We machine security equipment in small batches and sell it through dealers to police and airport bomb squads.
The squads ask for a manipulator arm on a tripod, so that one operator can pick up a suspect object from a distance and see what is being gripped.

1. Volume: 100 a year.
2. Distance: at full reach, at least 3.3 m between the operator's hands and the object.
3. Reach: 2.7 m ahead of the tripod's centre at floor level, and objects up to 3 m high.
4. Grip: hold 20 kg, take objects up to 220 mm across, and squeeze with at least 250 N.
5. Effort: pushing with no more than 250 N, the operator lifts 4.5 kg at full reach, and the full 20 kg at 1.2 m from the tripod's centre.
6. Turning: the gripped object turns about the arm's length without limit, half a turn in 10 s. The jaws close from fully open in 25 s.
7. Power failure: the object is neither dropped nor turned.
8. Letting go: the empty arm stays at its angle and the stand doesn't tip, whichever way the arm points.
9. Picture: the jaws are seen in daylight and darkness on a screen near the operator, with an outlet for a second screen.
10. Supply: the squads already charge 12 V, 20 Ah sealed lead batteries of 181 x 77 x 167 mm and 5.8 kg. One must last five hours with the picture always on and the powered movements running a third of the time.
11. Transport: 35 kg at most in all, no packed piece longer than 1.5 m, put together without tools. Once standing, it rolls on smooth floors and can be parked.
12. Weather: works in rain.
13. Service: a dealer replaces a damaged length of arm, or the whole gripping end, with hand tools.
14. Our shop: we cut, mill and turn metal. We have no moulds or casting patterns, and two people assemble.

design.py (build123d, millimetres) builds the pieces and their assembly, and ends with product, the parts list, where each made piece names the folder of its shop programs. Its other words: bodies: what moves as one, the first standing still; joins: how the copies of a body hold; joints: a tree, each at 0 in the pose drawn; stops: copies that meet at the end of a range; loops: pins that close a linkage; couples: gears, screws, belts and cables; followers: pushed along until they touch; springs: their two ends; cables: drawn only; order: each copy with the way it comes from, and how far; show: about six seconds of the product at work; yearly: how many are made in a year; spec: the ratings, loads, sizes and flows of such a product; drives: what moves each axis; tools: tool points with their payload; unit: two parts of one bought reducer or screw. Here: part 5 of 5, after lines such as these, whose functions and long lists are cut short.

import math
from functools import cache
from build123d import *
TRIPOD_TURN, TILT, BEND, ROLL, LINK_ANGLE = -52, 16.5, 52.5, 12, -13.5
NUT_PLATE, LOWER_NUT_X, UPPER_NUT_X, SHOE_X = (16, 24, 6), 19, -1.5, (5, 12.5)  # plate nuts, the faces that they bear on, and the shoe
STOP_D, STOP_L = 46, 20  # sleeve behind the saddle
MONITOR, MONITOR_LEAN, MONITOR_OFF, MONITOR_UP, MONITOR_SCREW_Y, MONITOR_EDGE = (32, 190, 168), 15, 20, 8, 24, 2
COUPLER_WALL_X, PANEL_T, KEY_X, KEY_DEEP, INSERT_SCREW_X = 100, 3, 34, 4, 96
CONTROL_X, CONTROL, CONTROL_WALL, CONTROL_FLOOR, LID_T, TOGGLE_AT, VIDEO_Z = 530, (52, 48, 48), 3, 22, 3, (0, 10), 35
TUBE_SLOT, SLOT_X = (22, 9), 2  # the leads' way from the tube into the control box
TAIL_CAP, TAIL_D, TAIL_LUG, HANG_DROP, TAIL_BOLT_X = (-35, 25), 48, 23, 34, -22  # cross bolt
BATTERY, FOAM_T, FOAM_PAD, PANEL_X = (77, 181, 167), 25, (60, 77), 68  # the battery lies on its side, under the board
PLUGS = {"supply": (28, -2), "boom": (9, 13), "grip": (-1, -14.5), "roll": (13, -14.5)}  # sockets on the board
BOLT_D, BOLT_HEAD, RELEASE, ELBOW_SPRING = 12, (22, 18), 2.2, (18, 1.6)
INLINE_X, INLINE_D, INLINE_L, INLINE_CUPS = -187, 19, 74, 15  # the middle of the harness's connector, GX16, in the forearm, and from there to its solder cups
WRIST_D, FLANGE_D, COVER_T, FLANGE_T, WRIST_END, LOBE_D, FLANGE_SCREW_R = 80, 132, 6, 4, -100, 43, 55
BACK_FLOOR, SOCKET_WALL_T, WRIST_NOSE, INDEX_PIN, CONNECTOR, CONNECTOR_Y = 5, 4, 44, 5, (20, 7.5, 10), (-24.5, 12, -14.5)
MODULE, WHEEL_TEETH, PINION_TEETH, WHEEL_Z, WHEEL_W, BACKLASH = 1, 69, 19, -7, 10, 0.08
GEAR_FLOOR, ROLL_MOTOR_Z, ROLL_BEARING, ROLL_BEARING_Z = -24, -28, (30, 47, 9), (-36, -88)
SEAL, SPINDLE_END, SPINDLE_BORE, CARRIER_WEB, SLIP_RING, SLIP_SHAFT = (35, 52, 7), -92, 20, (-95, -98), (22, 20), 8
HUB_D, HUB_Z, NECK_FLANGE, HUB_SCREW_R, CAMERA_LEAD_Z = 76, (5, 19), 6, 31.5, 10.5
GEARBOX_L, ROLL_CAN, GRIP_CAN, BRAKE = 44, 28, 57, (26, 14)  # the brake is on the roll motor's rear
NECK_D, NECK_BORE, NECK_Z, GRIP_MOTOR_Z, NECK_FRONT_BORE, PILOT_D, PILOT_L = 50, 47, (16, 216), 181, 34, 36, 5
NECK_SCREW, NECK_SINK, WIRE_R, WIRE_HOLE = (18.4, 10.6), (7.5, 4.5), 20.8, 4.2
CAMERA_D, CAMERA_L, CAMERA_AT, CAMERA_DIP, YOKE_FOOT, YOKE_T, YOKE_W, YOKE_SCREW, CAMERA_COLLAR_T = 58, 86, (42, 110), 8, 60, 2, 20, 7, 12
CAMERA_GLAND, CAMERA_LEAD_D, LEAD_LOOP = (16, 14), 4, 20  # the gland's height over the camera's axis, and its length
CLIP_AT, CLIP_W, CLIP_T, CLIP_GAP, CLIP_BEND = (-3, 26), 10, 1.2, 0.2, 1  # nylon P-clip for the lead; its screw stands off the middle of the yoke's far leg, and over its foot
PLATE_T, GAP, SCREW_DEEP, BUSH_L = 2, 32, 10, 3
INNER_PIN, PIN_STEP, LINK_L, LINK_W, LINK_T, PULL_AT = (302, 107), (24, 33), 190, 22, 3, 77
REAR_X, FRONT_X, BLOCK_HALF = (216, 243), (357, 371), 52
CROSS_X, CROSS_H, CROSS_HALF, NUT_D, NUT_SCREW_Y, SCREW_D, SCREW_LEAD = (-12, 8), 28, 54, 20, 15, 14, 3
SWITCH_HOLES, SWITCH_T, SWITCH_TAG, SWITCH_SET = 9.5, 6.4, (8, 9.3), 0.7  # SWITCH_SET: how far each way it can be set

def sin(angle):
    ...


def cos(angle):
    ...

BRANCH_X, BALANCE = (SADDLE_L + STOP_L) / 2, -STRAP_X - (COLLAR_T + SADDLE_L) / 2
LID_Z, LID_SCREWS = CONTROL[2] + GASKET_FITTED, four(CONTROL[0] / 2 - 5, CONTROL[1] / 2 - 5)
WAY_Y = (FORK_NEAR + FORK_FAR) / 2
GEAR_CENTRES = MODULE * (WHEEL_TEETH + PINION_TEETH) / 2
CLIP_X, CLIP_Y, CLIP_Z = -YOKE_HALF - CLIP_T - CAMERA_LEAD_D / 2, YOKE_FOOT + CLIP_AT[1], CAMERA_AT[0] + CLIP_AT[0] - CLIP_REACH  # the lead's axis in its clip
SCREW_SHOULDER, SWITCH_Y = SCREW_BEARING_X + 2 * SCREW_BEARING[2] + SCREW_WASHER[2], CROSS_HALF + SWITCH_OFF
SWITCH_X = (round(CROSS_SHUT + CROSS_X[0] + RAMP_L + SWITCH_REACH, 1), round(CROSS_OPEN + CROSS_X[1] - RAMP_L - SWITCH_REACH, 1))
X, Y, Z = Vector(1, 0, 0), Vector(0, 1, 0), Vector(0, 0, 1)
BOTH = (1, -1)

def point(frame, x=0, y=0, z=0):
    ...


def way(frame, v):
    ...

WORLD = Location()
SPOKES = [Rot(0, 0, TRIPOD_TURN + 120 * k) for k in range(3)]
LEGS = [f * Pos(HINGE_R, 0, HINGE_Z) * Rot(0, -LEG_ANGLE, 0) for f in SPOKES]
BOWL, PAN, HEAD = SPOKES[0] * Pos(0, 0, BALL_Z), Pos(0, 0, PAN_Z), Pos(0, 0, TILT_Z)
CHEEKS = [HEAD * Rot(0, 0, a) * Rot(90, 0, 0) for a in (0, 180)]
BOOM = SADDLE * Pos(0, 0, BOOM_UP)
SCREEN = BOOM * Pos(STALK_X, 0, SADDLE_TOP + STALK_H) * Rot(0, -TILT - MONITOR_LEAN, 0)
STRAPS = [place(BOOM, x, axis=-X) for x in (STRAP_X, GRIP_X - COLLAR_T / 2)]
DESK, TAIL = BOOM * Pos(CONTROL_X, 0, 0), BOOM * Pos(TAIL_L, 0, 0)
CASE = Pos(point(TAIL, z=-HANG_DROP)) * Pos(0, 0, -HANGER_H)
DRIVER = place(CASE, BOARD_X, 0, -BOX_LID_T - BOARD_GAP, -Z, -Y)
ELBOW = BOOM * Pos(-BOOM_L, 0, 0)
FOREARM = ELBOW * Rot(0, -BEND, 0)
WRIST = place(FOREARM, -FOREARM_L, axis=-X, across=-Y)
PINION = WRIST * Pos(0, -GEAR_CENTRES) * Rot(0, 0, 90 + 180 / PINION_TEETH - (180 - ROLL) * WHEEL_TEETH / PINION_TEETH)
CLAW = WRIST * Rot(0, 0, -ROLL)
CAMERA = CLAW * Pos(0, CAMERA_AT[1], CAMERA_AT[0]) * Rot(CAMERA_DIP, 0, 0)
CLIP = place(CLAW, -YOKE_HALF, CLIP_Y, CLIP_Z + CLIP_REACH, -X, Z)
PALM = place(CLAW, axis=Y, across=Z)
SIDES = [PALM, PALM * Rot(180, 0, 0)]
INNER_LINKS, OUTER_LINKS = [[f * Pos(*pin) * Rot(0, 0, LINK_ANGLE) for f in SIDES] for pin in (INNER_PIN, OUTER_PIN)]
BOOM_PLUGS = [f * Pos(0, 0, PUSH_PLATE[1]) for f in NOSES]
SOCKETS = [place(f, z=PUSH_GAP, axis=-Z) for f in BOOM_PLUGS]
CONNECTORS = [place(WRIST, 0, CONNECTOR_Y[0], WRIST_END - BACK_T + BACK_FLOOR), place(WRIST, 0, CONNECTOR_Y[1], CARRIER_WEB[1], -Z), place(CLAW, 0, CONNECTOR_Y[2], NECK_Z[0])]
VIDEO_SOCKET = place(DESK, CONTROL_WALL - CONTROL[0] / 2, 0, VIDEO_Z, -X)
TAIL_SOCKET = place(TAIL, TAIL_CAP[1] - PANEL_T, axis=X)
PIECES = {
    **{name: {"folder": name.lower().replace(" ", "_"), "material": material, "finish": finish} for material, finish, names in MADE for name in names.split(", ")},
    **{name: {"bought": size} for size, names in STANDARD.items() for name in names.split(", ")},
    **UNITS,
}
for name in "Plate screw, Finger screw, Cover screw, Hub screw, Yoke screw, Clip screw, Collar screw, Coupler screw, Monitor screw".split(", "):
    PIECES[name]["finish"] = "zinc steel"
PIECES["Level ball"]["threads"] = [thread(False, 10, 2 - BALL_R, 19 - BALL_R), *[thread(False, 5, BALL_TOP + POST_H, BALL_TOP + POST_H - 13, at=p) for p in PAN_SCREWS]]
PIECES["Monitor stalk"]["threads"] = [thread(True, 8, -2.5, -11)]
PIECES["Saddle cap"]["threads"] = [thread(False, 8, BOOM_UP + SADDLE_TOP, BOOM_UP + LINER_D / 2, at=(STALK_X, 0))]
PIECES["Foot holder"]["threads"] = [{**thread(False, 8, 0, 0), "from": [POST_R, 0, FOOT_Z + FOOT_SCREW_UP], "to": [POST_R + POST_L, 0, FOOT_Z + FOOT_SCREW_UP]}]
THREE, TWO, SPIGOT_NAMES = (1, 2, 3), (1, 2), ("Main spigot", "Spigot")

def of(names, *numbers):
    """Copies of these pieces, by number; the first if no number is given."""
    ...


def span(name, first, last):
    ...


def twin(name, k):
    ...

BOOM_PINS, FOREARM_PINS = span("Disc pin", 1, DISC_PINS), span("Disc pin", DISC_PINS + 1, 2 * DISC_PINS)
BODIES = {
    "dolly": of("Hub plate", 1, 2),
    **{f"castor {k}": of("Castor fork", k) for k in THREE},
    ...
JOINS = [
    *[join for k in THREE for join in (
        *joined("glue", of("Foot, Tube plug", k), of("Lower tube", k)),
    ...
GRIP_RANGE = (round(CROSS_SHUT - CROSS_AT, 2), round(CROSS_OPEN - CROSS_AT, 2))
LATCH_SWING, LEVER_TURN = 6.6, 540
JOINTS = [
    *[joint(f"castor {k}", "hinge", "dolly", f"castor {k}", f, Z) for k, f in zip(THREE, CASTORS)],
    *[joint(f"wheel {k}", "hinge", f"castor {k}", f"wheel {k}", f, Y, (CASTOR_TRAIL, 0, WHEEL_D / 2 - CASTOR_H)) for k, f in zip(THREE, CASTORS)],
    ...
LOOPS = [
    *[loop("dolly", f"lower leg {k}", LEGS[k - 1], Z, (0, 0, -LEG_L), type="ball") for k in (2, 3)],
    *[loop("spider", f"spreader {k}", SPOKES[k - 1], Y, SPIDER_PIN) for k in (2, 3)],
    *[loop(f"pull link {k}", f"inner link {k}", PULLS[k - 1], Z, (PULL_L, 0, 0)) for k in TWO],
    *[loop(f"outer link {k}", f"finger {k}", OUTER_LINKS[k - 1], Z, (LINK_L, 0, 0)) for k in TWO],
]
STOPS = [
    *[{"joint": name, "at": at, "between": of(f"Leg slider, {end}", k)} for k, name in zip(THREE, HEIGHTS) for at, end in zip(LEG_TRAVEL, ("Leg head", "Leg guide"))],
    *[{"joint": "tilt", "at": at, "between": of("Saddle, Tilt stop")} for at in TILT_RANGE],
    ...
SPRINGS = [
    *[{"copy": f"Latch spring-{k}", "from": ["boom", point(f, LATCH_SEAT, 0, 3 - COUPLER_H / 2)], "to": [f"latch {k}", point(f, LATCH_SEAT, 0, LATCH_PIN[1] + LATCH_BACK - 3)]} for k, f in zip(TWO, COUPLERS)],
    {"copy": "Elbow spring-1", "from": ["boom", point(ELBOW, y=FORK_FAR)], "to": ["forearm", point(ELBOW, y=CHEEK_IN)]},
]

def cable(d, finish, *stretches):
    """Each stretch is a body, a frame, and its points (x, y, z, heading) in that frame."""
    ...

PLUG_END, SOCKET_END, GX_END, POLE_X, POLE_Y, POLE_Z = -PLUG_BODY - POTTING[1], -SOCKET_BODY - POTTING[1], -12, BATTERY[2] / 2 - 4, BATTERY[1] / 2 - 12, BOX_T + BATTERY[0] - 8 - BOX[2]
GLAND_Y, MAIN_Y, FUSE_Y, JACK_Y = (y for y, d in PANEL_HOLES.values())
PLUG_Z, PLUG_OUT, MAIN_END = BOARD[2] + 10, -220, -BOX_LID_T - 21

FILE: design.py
ROTOR_END, GRIP_POLES = SPINDLE_END + SLIP_RING[1], GRIP_MOTOR_Z - GEARBOX_L - GRIP_CAN - 6
TAG_X, TAG_Y, TAG_Z = [x + s * SWITCH_TAG[0] for x in SWITCH_X for s in (-1, 1)], -SWITCH_Y - SWITCH_TAG[1], (SWITCH_T - GAP) / 2  # the end switches' solder tags
LEAD_IN, LEAD_OUT = [(s * CONNECTOR[0] / 2, 0, CONNECTOR[2] / 2, X) for s in (-1, 1)]
COIL_AT, COIL_R, COIL_PITCH, COIL_TURNS = (BRANCH_X + 16, 44), 12, 4.5, 7  # it stretches to follow the balance slide
COIL = [(COIL_AT[0] - COIL_R * cos(a), COIL_AT[1] + COIL_R * sin(a), 6 + COIL_PITCH * a / 360, X * sin(a) + Y * cos(a) + Z / 17) for a in range(0, 360 * COIL_TURNS + 1, 90)]
SLACK_X, SLACK_R, SLACK_PITCH, SLACK_TURNS = -265, 13.5, 50, 7  # the harness's coil in the forearm
SLACK = [(SLACK_X - SLACK_PITCH * a / 360, SLACK_R * cos(a), SLACK_R * sin(a), (Z * cos(a) - Y * sin(a)) * math.tau * SLACK_R - X * SLACK_PITCH) for a in range(0, 360 * SLACK_TURNS + 1, 90)]
# The camera's lead turns with the claw. It rises away from the fixed wrist cover to the clip on the yoke, and runs back along the camera's far side to the gland
GROMMET_Y, CAMERA_END = HUB_D / 2 + 2, -CAMERA_L / 2 - CAMERA_GLAND[1]
TO_CLIP = [(0, GROMMET_Y, CAMERA_LEAD_Z, Y), (CLIP_X / 2, (GROMMET_Y + CLIP_Y - CLIP_W / 2) / 2, (CAMERA_LEAD_Z + CLIP_Z) / 2, X * CLIP_X + Z * (CLIP_Z - CAMERA_LEAD_Z)),
           *[(CLIP_X, CLIP_Y + s * CLIP_W / 2, CLIP_Z, Y) for s in (-1, 1)]]
TO_CAMERA = [(CLIP_X, 0, CLIP_Z - CAMERA_AT[0] - LEAD_LOOP, -Z), (CLIP_X, 0, CAMERA_END, -Z), (CLIP_X / 2, CAMERA_GLAND[0] / 2, CAMERA_END - LEAD_LOOP, Y * CAMERA_GLAND[0] - X * CLIP_X),
             (0, CAMERA_GLAND[0], CAMERA_END, Z)]
CABLES = [
    cable(2.5, "red", ("battery box", CASE, (POLE_X, -POLE_Y, POLE_Z, Z), (PANEL_X, FUSE_Y, -32, Z))),
    cable(2.5, "red", ("battery box", CASE, (PANEL_X, FUSE_Y + 6, -30, Y - Z), (PANEL_X, MAIN_Y - 16.5, -34, Y), (PANEL_X, MAIN_Y - 9.8, MAIN_END, Z))),
    cable(2.5, "red", ("battery box", CASE, (PANEL_X, MAIN_Y + 9.8, MAIN_END, -Z), (PANEL_X - 3, MAIN_Y + 21, -36, Y)), ("battery box", DRIVER, (PLUGS["supply"][0] - 2, PLUGS["supply"][1], PLUG_Z, -Z))),
    cable(2.5, "black", ("battery box", CASE, (POLE_X, POLE_Y, POLE_Z, Z), (POLE_X + 3, POLE_Y - 18, -68, -Y), (POLE_X, 0, -64, -Y)),
          ("battery box", DRIVER, (PLUGS["supply"][0] + 2, PLUGS["supply"][1], PLUG_Z, -Z))),
    cable(2, "red", ("battery box", CASE, (PANEL_X + 2, JACK_Y, -13, -Z), (PANEL_X + 17, JACK_Y - 24, -44, -Y), (PANEL_X + 17, MAIN_Y, -44, -Y), (PANEL_X + 3, FUSE_Y + 6, -27, -Y))),
    cable(2, "black", ("battery box", CASE, (PANEL_X - 2, JACK_Y, -13, -Z), (POLE_X - 4, POLE_Y + 4, POLE_Z, -Z))),
    cable(6.5, "black", ("battery box", DRIVER, (*PLUGS["boom"], PLUG_Z, Z)),
          ("battery box", CASE, (PANEL_X - 10, GLAND_Y - 33, -56, Y + X / 3), (PANEL_X, GLAND_Y, -20, Z), (PANEL_X, GLAND_Y, 30, Z), (PANEL_X + 30, GLAND_Y, 75, X)),
          ("boom", TAIL_SOCKET, (26, 14, 96, -Y - X), (0, 0, 60, -Z), (0, 0, 20, -Z))),
    *[cable(2, "grey", ("battery box", DRIVER, (*PLUGS[name], PLUG_Z - 4, Z)), ("battery box", CASE, (PANEL_X + 7, GLAND_Y - 30, low, Y), (PANEL_X + 4, GLAND_Y - 2, -22, Z)))
      for name, low in (("roll", -44), ("grip", -39))],
    cable(6, "grey", ("boom", TAIL_SOCKET, (0, 0, GX_END, -Z)), ("boom", TAIL, (TAIL_BOLT_X, 0, -9, -X)), ("boom", DESK, (0, 0, -8, -X)), ("boom", SOCKETS[1], (0, 0, -110, Z), (0, 0, SOCKET_END, Z))),
    *[cable(2, "grey", ("boom", TAIL, (TAIL_CAP[1] - PANEL_T + GX_END, s * 2, 4.5, -X), (TAIL_BOLT_X, s * 2, 8, -X)),
            ("boom", DESK, (40, s * 2, 8, -X), (SLOT_X + 5, s * 2, CONTROL_FLOOR - 2, Z), (TOGGLE_AT[0], s * TOGGLE_AT[1], LID_Z - 13.7, Z))) for s in BOTH],
    cable(2, "black", ("boom", SOCKETS[1], (-4.5, 0, SOCKET_END, -Z), (-6, 0, -110, -Z)), ("boom", DESK, (-30, 0, 7, X), (SLOT_X - 3, 0, CONTROL_FLOOR - 2, Z)), ("boom", VIDEO_SOCKET, (0, 0, GX_END, Z))),
    cable(6, "grey", ("boom", BOOM_PLUGS[1], (2, 0, PLUG_END, -Z), (2.5, 0, -150, -Z)), ("boom", BOOM, (BRANCH_X - 60, -2, -9, -X)), ("boom", SOCKETS[0], (0, 0, -110, Z), (0, 0, SOCKET_END, Z))),
    cable(4, "black", ("boom", BOOM_PLUGS[1], (-3.5, 0, PLUG_END, -Z), (-3.5, 0, -150, -Z)), ("boom", BOOM, (BRANCH_X + 16, -6, 1, -X), (BRANCH_X, 6, 0, Y), (BRANCH_X, STOP_D / 2 + 2, 0, Y)),
          ("saddle", BOOM, *COIL), ("monitor", SCREEN, (MONITOR_OFF - 24, 34, MONITOR_UP + 10 - MONITOR[2] / 2, Z - Y), (MONITOR_OFF - 6, 20, MONITOR_UP + 20 - MONITOR[2] / 2, X))),
    cable(6, "grey", ("boom", BOOM_PLUGS[0], (0, 0, PLUG_END, -Z), (0, 0, PLUG_OUT, -Z)), ("boom", ELBOW, (400, 0, -10, -X), (90, WAY_Y, 0, -X), (46, WAY_Y, 0, -X), (11, WAY_Y, 17, Z / 2 - X)),
          ("forearm", FOREARM, (4, WAY_Y, 19, -X), (-17, WAY_Y, 10, -Z - X), (-34, WAY_Y, 0, -X), (-80, WAY_Y, 0, -X)),
          ("in-line connector", FOREARM, (INLINE_X + INLINE_L / 2, 0, 0, -X), (INLINE_X + INLINE_CUPS, 0, 0, -X))),
    cable(6, "grey", ("in-line connector", FOREARM, (INLINE_X - INLINE_CUPS, 0, 0, -X), (INLINE_X - INLINE_L / 2, 0, 0, -X)), ("forearm", FOREARM, *SLACK),
          ("forearm", BOOM_PLUGS[2], (0, 0, -120, Z), (0, 0, PLUG_END, Z))),
    cable(3, "grey", ("forearm", SOCKETS[2], (-3.5, 0, SOCKET_END, -Z - X)), ("forearm", CONNECTORS[0], (-16, 7, 7, -Y), LEAD_IN)),
    cable(3, "grey", ("forearm", CONNECTORS[0], LEAD_OUT), ("forearm", WRIST, (16, -32, WRIST_END - 9, -Y), (15.7, -GEAR_CENTRES, ROLL_MOTOR_Z - GEARBOX_L - ROLL_CAN, Z))),
    cable(3, "grey", ("forearm", SOCKETS[2], (3.5, 0, SOCKET_END, -Z - Y)), ("forearm", CONNECTORS[1], (-16, 5, 6, -Y), LEAD_IN)),
    cable(3, "grey", ("forearm", CONNECTORS[1], LEAD_OUT, (16, 6, 5, Y)), ("forearm", WRIST, (7, 0, WRIST_END - 4, -X), (0, 0, WRIST_END, Z))),
    cable(3, "grey", ("claw", CLAW, (-2, -2, ROTOR_END, Z), (-5, -4, 10, Z)), ("claw", CONNECTORS[2], (-16, 6, 8, -Y), LEAD_IN)),
    cable(1.5, "black", ("claw", CONNECTORS[2], LEAD_OUT), ("claw", CLAW, (15, -8, 36, Z), (8.25, 0, GRIP_POLES, Z))),
    *[cable(1.5, "red", start, ("claw", CLAW, (-19.9, s * 0.8, GRIP_POLES + 6, Z), (-20.4, s * 0.8, GRIP_MOTOR_Z - 2, Z), (-WIRE_R, s * 0.8, REAR_X[1], Z)),
            ("claw", PALM, (REAR_X[1] + 7 + s, -21.5, -6, -Z), (REAR_X[1] + 7 + s, -30, TAG_Z, -Y), (REAR_X[1] + 7 + s, -64, TAG_Z, -Y), *ends))
      for s, start, ends in ((1, ("claw", CONNECTORS[2], LEAD_OUT, (13, 8, 16, Z), (-8, 20, 38, Z - X)), [(TAG_X[0] - 6, TAG_Y - 6, TAG_Z, X), (TAG_X[0], TAG_Y, TAG_Z, Y)]),
                             (-1, ("claw", CLAW, (-8.25, 0, GRIP_POLES, -Z - X)), [(TAG_X[0] - 6, TAG_Y - 9, TAG_Z, X), (SWITCH_X[1], TAG_Y - 9, TAG_Z, X), (TAG_X[3], TAG_Y, TAG_Z, Y)]))],
    cable(1.5, "red", ("claw", PALM, (TAG_X[1], TAG_Y, TAG_Z, -Y), (sum(SWITCH_X) / 2, TAG_Y - 6.5, TAG_Z, X), (TAG_X[2], TAG_Y, TAG_Z, Y))),
    cable(CAMERA_LEAD_D, "black", ("claw", CLAW, (2, 0, ROTOR_END, Z), (2, -5, -6, Z), (0, 10, CAMERA_LEAD_Z, Y), *TO_CLIP), ("claw", CAMERA, *TO_CAMERA)),
]


def put(names, frame=None, v=None, travel=0):
    """A step of the order; it comes from v in that frame."""
    return {"put": names, **({"from": way(frame, v), "travel": travel} if v else {})}


def led(names, frame, *moves):
    return {"put": names, "path": [way(frame, v) for v in moves]}


def built(name, steps, frame, v, travel):
    """Built aside, then put in as one."""
    return [{"group": name, "steps": steps}, put([f"@{name}"], frame, v, travel)]


def leg(k):
    f = LEGS[k - 1]
    return built(f"leg {k}", [
        put(of("Leg clamp", k)), led(of("Knob nut", k), f, X * (NUT_PLATE[2] / 2 - LOWER_NUT_X), Z * -40), led(of("Leg shoe", k), f, X * -sum(SHOE_X) / 2, Z * -40),
        put(twin("Inner tube", k), f, Z, 40), put(of("Leg guide", k), f, Z, 480), put(of("Leg slider", k), f, Z, 40), put(twin("Outer tube", k), f, Z, 500), put(of("Leg head", k), f, Z, 40),
        *built(f"lower tube {k}", [put(of("Lower tube", k)), put(of("Foot", k), f, -Z, 40)], f, -Z, 80), led(of("Tube plug", k), f, Z * 35, X * 30),
        put(of("Knob nut", k + 3), f, -X, 15), put(of("Lower knob", k), f, X, 25), put(of("Clamp bar", k), f, X, 20), put(of("Upper knob", k), f, X, 35)], SPOKES[k - 1], X, 40)


def connector(name, k, frame, v, travel):
    """A plug or socket is soldered, potted and nutted to its plate, and the plate screwed on from v."""
    plate, screw, n = ("Plug plate", "Float screw", k) if name == "Boom plug" else ("Socket plate", "Connector screw", k + 3)
    steps = [put(of(plate, k)), put(of(name, k), frame, Z, 25), put(of("Boom nut", n), frame, -Z, 25)]
    return [*built(f"connector {n}", steps, frame, v, travel), put(twin(screw, k), frame, v, travel)]


def socket_end(k):
    """The coupler's end of a section."""
    return [put(of("Socket insert", k), BOOM, -X, 90), *connector("Boom socket", k, SOCKETS[k - 1], Z, 30), put(of("Stop ring", k), BOOM, -X, 135),
            *built(f"coupler {k}", [put(of("Coupler", k)), put(of("Key pin", k), BOOM, Y, 15)], BOOM, -X, 110), put(of("Insert screw", k) + twin("Coupler screw", k), BOOM, -Y, 30)]


def plug_end(k):
    """The spigot's end of a section."""
    return [*built(f"spigot {k}", [put(of(SPIGOT_NAMES[k - 1])), put(of("Catch pin", k), BOOM, -Z, 20)], BOOM, X, 110), *connector("Boom plug", k, BOOM_PLUGS[k - 1], Z, 20)]


def latch(k):
    return [put(of(("Key screw", "Key lever")[k - 1]), BOOM, -Y, 20), put(of("Latch spring", k), BOOM, -Z, 25), put(of("Latch", k), BOOM, -Z, 30), put(of("Latch pin", k), BOOM, -Y, 35)]


def finger(k):
    f = SIDES[k - 1]
    return [*built(f"finger {k}", [put(of("Finger plate", 2 * k)), put(of("Link bush", 4 * k, 4 * k + 8), f, Z, 10), put(of("Finger core", k), f, Z, 10),
                                  put(span("Finger screw", 6 * k - 2, 6 * k), f, -Z, 15)], f, -Z, 45),
            *built(f"finger plate {k}", [put(of("Finger plate", 2 * k - 1)), put(of("Link bush", 4 * k - 1, 4 * k + 7), f, -Z, 10)], f, Z, 15),
            put(span("Finger screw", 6 * k - 5, 6 * k - 3), f, Z, 15), put(of("Jaw pad", k), f, X, 120)]


def links(k):
    f, (lower, upper) = SIDES[k - 1], (2, 1) if k == 1 else (3, 4)
    return [*built(f"outer link {k}", [put(of("Outer link", lower)), put(twin("Link pin", k + 2), PALM, Z, 20), put(of("Outer link", upper), PALM, Z, 20)], PALM, Z, 45),
            *built(f"inner link {k}", [put(of("Inner link", lower)), put(twin("Link pin", k), PALM, Z, 20)], PALM, Z, 45),
            {"group": f"pull link {k}", "steps": [put(of("Pull link", k)), put(twin("Pull bush", k), PALM, Z, 15)]}, led([f"@pull link {k}"], f, Y * 17, Z * (50 if k == 1 else -50)),
            put(of("Inner link", upper), PALM, Z, 20), put(twin("Pull pin", k), PALM, Z, 40)]


def retainers(k):
    """A shim and a clip on each end of one finger's four pins."""
    f, ends = INNER_LINKS[k - 1], [*range(4 * k - 3, 4 * k + 1), *range(4 * k + 5, 4 * k + 9)]
    return [put(of("Link shim", *ends[::2]), f, Z, 10), put(of("Link shim", *ends[1::2]), f, -Z, 10), put(of("Link clip", *ends), f, -X, 12)]


STAND = [
    put(of("Hub plate")), put(span("Dolly arm", 1, 3), WORLD, Z, 20), put(span("Hub sleeve", 1, 4), WORLD, Z, 25), put(of("Hub plate", 2), WORLD, Z, 20), put(span("Hub bolt", 1, 4), WORLD, Z, 45),
    put(span("Hub nut", 1, 4), WORLD, -Z, 15), *built("lock bar", [put(of("Lock bar")), put(of("Lock pin", 1, 2), WORLD, Z, 35)], WORLD, Z, 35), put(of("Hub knob"), WORLD, Z, 15),
    *[step for k, f in zip(THREE, SPOKES) for step in (
        put(of("Foot holder", k), f, Z, 10), put(twin("Holder screw", k), f, Z, 40),
        *built(f"castor {k}", [put(of("Castor head, Castor fork, Castor wheel", k)), put(of("Castor nut", k), WORLD, Z, 30)], WORLD, -Z, 25))],
    *built("tripod", [
        put(of("Crown")), put(of("Bowl"), WORLD, Z, 25), put(span("Bowl screw", 1, 3), WORLD, Z, 25),
        *built("ball", [put(of("Level ball")), put(of("Bowl stud"), WORLD, -Z, 25)], WORLD, Z, 60), put(of("Bowl cup"), WORLD, -Z, 40),
        put(of("Thrust bearing"), WORLD, -Z, 25), put(of("Bowl lever"), WORLD, -Z, 25),
        *[step for k, f in zip(THREE, SPOKES) for step in (*leg(k), put(of("Hinge screw", k), f, Y, 105), put(of("Hinge washer", k), f, -Y, 12), put(of("Hinge nut", k), f, -Y, 12))],
        *built("spreader", [put(of("Spreader hub")), *[step for k, f in zip(THREE, SPOKES) for step in (put(of("Spreader arm", k), f, X, 25), put(of("Spreader pin", k + 3), f, Y, 25))]], WORLD, -Z, 40),
        *[put(of("Spreader pin", k), f, Y, 25) for k, f in zip(THREE, SPOKES)]], WORLD, Z, 40),
    *[step for k, f in zip(THREE, SPOKES) for step in built(f"foot screw {k}", [put(of("Foot screw", k)), put(of("Foot nut", k), f, X, 95)], f, -X, 105)],
    put(of("Pan disc"), WORLD, Z, 30),
    *built("head", [put(of("Head body")), put(of("Pan bush"), WORLD, Z, 105)], WORLD, Z, 30),
    put(of("Pan shim"), WORLD, Z, 95), put(of("Pan cap"), WORLD, Z, 95), put(span("Pan screw", 1, 3), WORLD, Z, 105), put(of("Pan lock"), WORLD, X, 20),
    *built("saddle", [put(of("Saddle")), put(of("Tilt bush"), WORLD, -Y, 20), put(of("Tilt bush", 2), WORLD, Y, 20), put(of("Saddle liner", 1, 2), BOOM, Z, 25)], WORLD, Z, 85),
    *[step for k, f in zip(TWO, CHEEKS) for step in built(f"brake plate {k}", [put(of("Pressure plate", k)), put(of("Tilt disc", k), f, -Z, 10)], HEAD, -X, 105)],
    put(of("Tilt stop"), WORLD, -Y, 100), put(of("Tilt shaft"), WORLD, -Y, 135), put(of("Keeper screw"), WORLD, -Y, 15),
    put(of("Push sleeve"), WORLD, Y, 65), put(of("Brake spring"), WORLD, Y, 40), put(of("Brake spring", 2), WORLD, Y, 40), put(of("Spring collar"), WORLD, Y, 35),
    put(of("Thrust bearing", 2), WORLD, Y, 30), put(of("Lever washer"), WORLD, Y, 25), put(of("Tilt lever"), WORLD, Y, 20),
]
PIVOT_SECTION = [
    put(of("Pivot tube")), put(of("Saddle stop"), BOOM, X, 150), put(of("Grommet"), BOOM, Y, 25), put(of("Slide key"), BOOM, -Z, 10), *plug_end(2),
    put(of("Strap collar"), BOOM, -X, 250), put(of("Strap lever"), STRAPS[0], X, 20), *socket_end(1),
]
REAR_SECTION = [
    put(of("Rear tube")), *socket_end(2), put(of("Control box"), BOOM, X, 620), put(of("Control screw", 1, 2), BOOM, -Y, 25),
    put(of("Strap collar", 2), BOOM, X, 230), put(of("Strap lever", 2), STRAPS[1], X, 20), put(of("Hand grip"), BOOM, X, 210),
    *built("tail cap", [put(of("Tail cap")), put(of("Supply socket"), BOOM, -X, 75), put(of("Supply nut"), BOOM, X, 15)], BOOM, X, 65), put(of("Tail bolt"), BOOM, -Y, 55),
    led(of("Video socket"), BOOM, X * 13, Z * 30), put(of("Video nut"), BOOM, -X, 15), put(of("Lid gasket"), BOOM, Z, 10),
    *built("control lid", [put(of("Control lid")), put(of("Toggle", 1, 2), BOOM, -Z, 25), put(of("Switch guard"), BOOM, Z, 20), put(of("Toggle boot", 1, 2), BOOM, Z, 25)], BOOM, Z, 20),
    put(span("Control lid screw", 1, 4), BOOM, Z, 15),
]
BATTERY_BOX = [
    put(of("Box shell")), put(of("Clinch nut", 1, 3), CASE, -Y, 10), put(of("Clinch nut", 2, 4), CASE, Y, 10), put(of("Box side"), CASE, -X, 15), put(of("Box side", 2), CASE, X, 15),
    put(of("Foam frame"), CASE, Z, 160), put(of("Foam frame", 2), CASE, Z, 135), put(of("Battery"), CASE, Z, 160),
    *built("box lid", [put(of("Box lid")), put(span("Clinch nut", 5, 8), CASE, -Z, 10), put(of("Hanger", 1, 2), CASE, Z, 10), put(span("Box screw", 5, 8), CASE, Z, 15),
                       put(of("Gland, Fuse holder, Charging socket"), CASE, Z, 40), put(of("Main switch"), CASE, -Z, 35), put(of("Panel nut"), CASE, Z, 30),
                       put(of("Panel nut", 2, 3) + of("Socket nut"), CASE, -Z, 35), put(span("Board screw", 1, 4), CASE, Z, 20), put(span("Board spacer", 1, 4), CASE, -Z, 15),
                       put(of("Driver board"), CASE, -Z, 30), put(span("Board nut", 1, 4), CASE, -Z, 25), put(of("Foam pad", 1, 2), CASE, -Z, 15)], CASE, Z, 85),
    put(of("Box screw", 1, 3), CASE, Y, 15), put(of("Box screw", 2, 4), CASE, -Y, 15),
]
FRONT_SECTION = [
    put(of("Elbow tongue")), put(of("Elbow bush"), ELBOW, -Y, 15), put(of("Elbow bush", 2), ELBOW, Y, 15), put(BOOM_PINS, ELBOW, Y, 15), put(of("Tooth disc"), ELBOW, Y, 15),
    put(of("Elbow spring"), ELBOW, Y, 15), put(of("Elbow spacer"), ELBOW, Z, 40), put(of("Elbow grommet"), ELBOW, X, 160), put(of("Main tube"), ELBOW, X, 155), *plug_end(1),
    {"group": "clevis", "steps": [put(of("Elbow clevis")), put(FOREARM_PINS, ELBOW, Y, 20), led(of("Tooth disc", 2), FOREARM, Y * -5, X * 55), put(of("Elbow grommet", 2), FOREARM, -X, 120)]},
    led(["@clevis"], ELBOW, Y * RELEASE, X * -65), put(of("Elbow bolt"), ELBOW, -Y, 90), put(of("Elbow bearing"), ELBOW, Y, 30), put(of("Elbow lever"), ELBOW, Y, 25),
]
FOREARM_SECTION = [
    put(of("Forearm tube")), put(of("Forearm ferrule"), FOREARM, X, 125), put(of("Wrist spigot"), FOREARM, -X, 75), *connector("Boom plug", 3, BOOM_PLUGS[2], Z, 20),
    put(of("Forearm connector"), FOREARM, X, 200),
]
PALM_STEPS = [
    put(of("Rear block")), put(of("Screw bearing outer, Screw bearing inner", 2), CLAW, -Z, 25), put(of("Screw bearing outer, Screw bearing inner"), CLAW, -Z, 20),
    *built("lead screw", [put(of("Lead screw, Lead nut")), *built("crosshead", [put(of("Crosshead")), put(of("Rod bush", 1, 2), CLAW, Z, 25)], CLAW, -Z, 100),
                          put(of("Nut screw", 1, 2), CLAW, Z, 20), put(of("Screw washer"), CLAW, -Z, 40)], CLAW, Z, 45),
    put(of("Lock nut"), CLAW, -Z, 25), put(of("Pilot ring"), CLAW, -Z, 25),
]
NECK_STEPS = [
    put(of("Neck")),
    *built("grip motor", [put(of("Grip motor, Grip motor shaft")), put(of("Coupling"), CLAW, Z, 25), put(of("Set screw", 2), CLAW, X, 10)], CLAW, -Z, 210),
    put(span("Motor screw", 5, 8), CLAW, Z, 50),
]
CLAW_STEPS = [
    *built("neck", NECK_STEPS, CLAW, Z, 20), put(span("Hub screw", 1, 6), CLAW, Z, 20), put(of("Camera collar"), CLAW, Z, 190), put(of("Collar screw"), CLAW, X, 20),
    *built("palm", PALM_STEPS, CLAW, Z, 20), put(span("Neck screw", 1, 4), CLAW, Z, 45), put(of("Guide rod", 1, 2), CLAW, Z, 70), put(of("Rod stop", 1, 2), CLAW, Z, 50),
    *built("front block", [put(of("Front block")), put(of("Tip bush"), CLAW, -Z, 15)], CLAW, Z, 20),
    *built("lower plate", [put(of("Claw plate", 2)), put(of("Link bush", 2, 5, 10, 13), PALM, Z, 10), put(of("End switch, Switch lever"), PALM, Z, 10),
                           put(of("End switch, Switch lever", 2), PALM, Z, 10), put(span("Switch washer", 1, 4), PALM, -Z, 5), put(span("Switch screw", 1, 4), PALM, -Z, 15),
                           put(span("Switch nut", 1, 4), PALM, Z, 10)], PALM, -Z, 20),
    put(span("Plate screw", 7, 12), PALM, -Z, 15), *links(1), *links(2),
    *built("upper plate", [put(of("Claw plate")), put(of("Link bush", 1, 6, 9, 14), PALM, -Z, 10)], PALM, Z, 15),
    put(span("Plate screw", 1, 6), PALM, Z, 15), put(of("Rating plate"), PALM, Z, 10), *finger(1), *finger(2), *retainers(1), *retainers(2),
]
WRIST_STEPS = [
    put(of("Wrist housing")),
    *built("roll motor", [put(of("Roll motor, Roll motor shaft")), put(of("Roll pinion"), WRIST, Z, 25), put(of("Set screw"), PINION, X, 10)], WRIST, -Z, 105),
    put(span("Motor screw", 1, 4), WRIST, Z, 35), put(of("Roll bearing outer, Roll bearing inner"), WRIST, -Z, 85), put(of("Bearing spacer"), WRIST, -Z, 75),
    put(of("Roll bearing outer, Roll bearing inner", 2), WRIST, -Z, 55),
    *built("spindle", [put(of("Spindle")), *built("cover", [put(of("Wrist cover")), put(of("Lip seal"), WRIST, Z, 15)], WRIST, -Z, 80),
                       put(of("Wheel key"), CLAW, Y, 10), put(of("Roll wheel"), WRIST, -Z, 70)], WRIST, Z, 70),
    put(span("Cover screw", 1, 6), WRIST, Z, 15), put(of("Circlip"), WRIST, -Z, 45),
    put(of("Slip ring stator, Slip ring rotor"), WRIST, -Z, 35), *built("carrier", [put(of("Ring carrier")), put(of("Lead connector", 2), WRIST, -Z, 10)], WRIST, -Z, 25),
    *built("wrist back", [put(of("Wrist back")), put(of("Key pin", 3), WRIST, -X, 15), *connector("Boom socket", 3, SOCKETS[2], -Z, 35), put(of("Lead connector"), WRIST, Z, 20),
                          put(of("Carrier shim"), WRIST, Z, 10)], WRIST, -Z, 20),
    put(span("Back screw", 1, 4), WRIST, -Z, 35), put(of("Lead connector", 3), CLAW, Z, 10), *CLAW_STEPS,
    put(of("Grommet", 2), CLAW, Y, 25), put(of("Camera yoke"), CLAW, Y, 10), put(of("Yoke screw", 1, 2), CLAW, Y, 15),
    put(of("Lead clip"), CLIP, Z, 10), put(of("Clip washer"), CLIP, Z, 10), put(of("Clip screw"), CLIP, Z, 15), put(of("Clip nut"), CLIP, -Z, 10), put(of("Camera, Camera window"), CLAW, Y, 50),
    put(of("Yoke screw", 3), CLAW, X, 12), put(of("Yoke screw", 4), CLAW, -X, 12),
]

ORDER = [
    *STAND,
    *built("pivot section", PIVOT_SECTION, BOOM, Z, 40), *built("saddle cap", [put(of("Saddle cap")), put(of("Saddle liner", 3, 4), BOOM, -Z, 25)], BOOM, Z, 30),
    put(of("Saddle knob", 1, 2), BOOM, Z, 25),
    *built("rear section", REAR_SECTION, BOOM, X, 110), *latch(2),
    *built("front section", FRONT_SECTION, BOOM, -X, 110), *latch(1),
    *built("forearm", FOREARM_SECTION, FOREARM, -X, 115), put(of("Clevis knob"), FOREARM, Y, 20),
    # The battery box comes between forearm and wrist, so that the stand never tips
    *built("battery box", BATTERY_BOX, WORLD, -Z, 40), put(of("Hanger pin"), WORLD, -Y, 45), put(of("Hanger nut"), WORLD, Y, 15), put(of("Supply plug"), BOOM, X, 20),
    *built("wrist", WRIST_STEPS, WRIST, Z, 70), put(of("Index body, Index pin"), WRIST, X, 15), put(of("Key screw", 2), WRIST, X, 15),
    put(of("Monitor stalk"), BOOM, Z, 20),
    *built("monitor", [put(of("Monitor")), put(of("Monitor bracket"), SCREEN, -X, 10), put(of("Monitor screw", 1, 2), SCREEN, -X, 20)], SCREEN, X, 40), put(of("Monitor knob"), SCREEN, Y, 20),
]

product = {
    "name": "Bomb disposal manipulator",
    "yearly": 100,
    "pieces": PIECES,
    "bodies": BODIES,
    "joins": JOINS,
    "joints": JOINTS,
    "stops": STOPS,
    "loops": LOOPS,
    "couples": [{"follows": "roll pinion", "drive": "roll", "ratio": -WHEEL_TEETH / PINION_TEETH, "between": of("Roll pinion, Roll wheel")},
                {"follows": "lead screw", "drive": "grip", "ratio": -360 / SCREW_LEAD, "between": of("Lead screw, Lead nut"), "unit": True}],
    "followers": [{"joint": f"switch lever {k}", "between": of("Switch lever", k) + of("Crosshead"), "toward": -1} for k in TWO],
    "springs": SPRINGS,
    # Roll: 2.5 N m x 69/19 x 0.94; its brake holds 29 N m at the claw. Grip: 3 N m on a 3 mm lead at 35% efficiency; the screw locks itself, and 2200 N on the crosshead
    # give 315 N at each pad. Peaks are at the bridges' current limits; speeds are under rated load, seven tenths of the free ones.
    "drives": [{"joint": "roll", "by": of("Roll motor, Roll motor shaft"), "rated": 8.5, "peak": 12.5, "speed": 25, "brake": True},
               {"joint": "grip", "by": of("Grip motor, Grip motor shaft"), "rated": 2200, "peak": 2350, "speed": 2.1}],
    "tools": [{"on": "Front block-1", "at": point(PALM, INNER_PIN[0] + LINK_L * cos(LINK_ANGLE) + 40), "payload_kg": 20}],
    "cables": CABLES,
    "order": ORDER,
    "show": [
        {"move": {"elbow lever": LEVER_TURN, "monitor tilt": 10}, "seconds": 0.4}, {"move": {"elbow release": RELEASE}, "seconds": 0.1}, {"move": {"elbow": -22.5, "balance": BALANCE / 2}, "seconds": 0.7},
        {"move": {"elbow release": 0}, "seconds": 0.1}, {"move": {"elbow lever": 0}, "seconds": 0.4},
        {"move": {"pan": 35, "roll": 102, "grip": GRIP_RANGE[1]}, "seconds": 1.3}, {"move": {"tilt": -8, "hanger": 8}, "seconds": 0.7}, {"move": {"grip": 8}, "seconds": 0.8},
        {"move": {"tilt": 12, "hanger": -12}, "seconds": 0.9}, {"move": {"pan": -40, "roll": 282}, "seconds": 1.3},
    ],
    "spec": {"grams": 32800, "volts": 12, "watts": 45, "run_hours": 5},
}
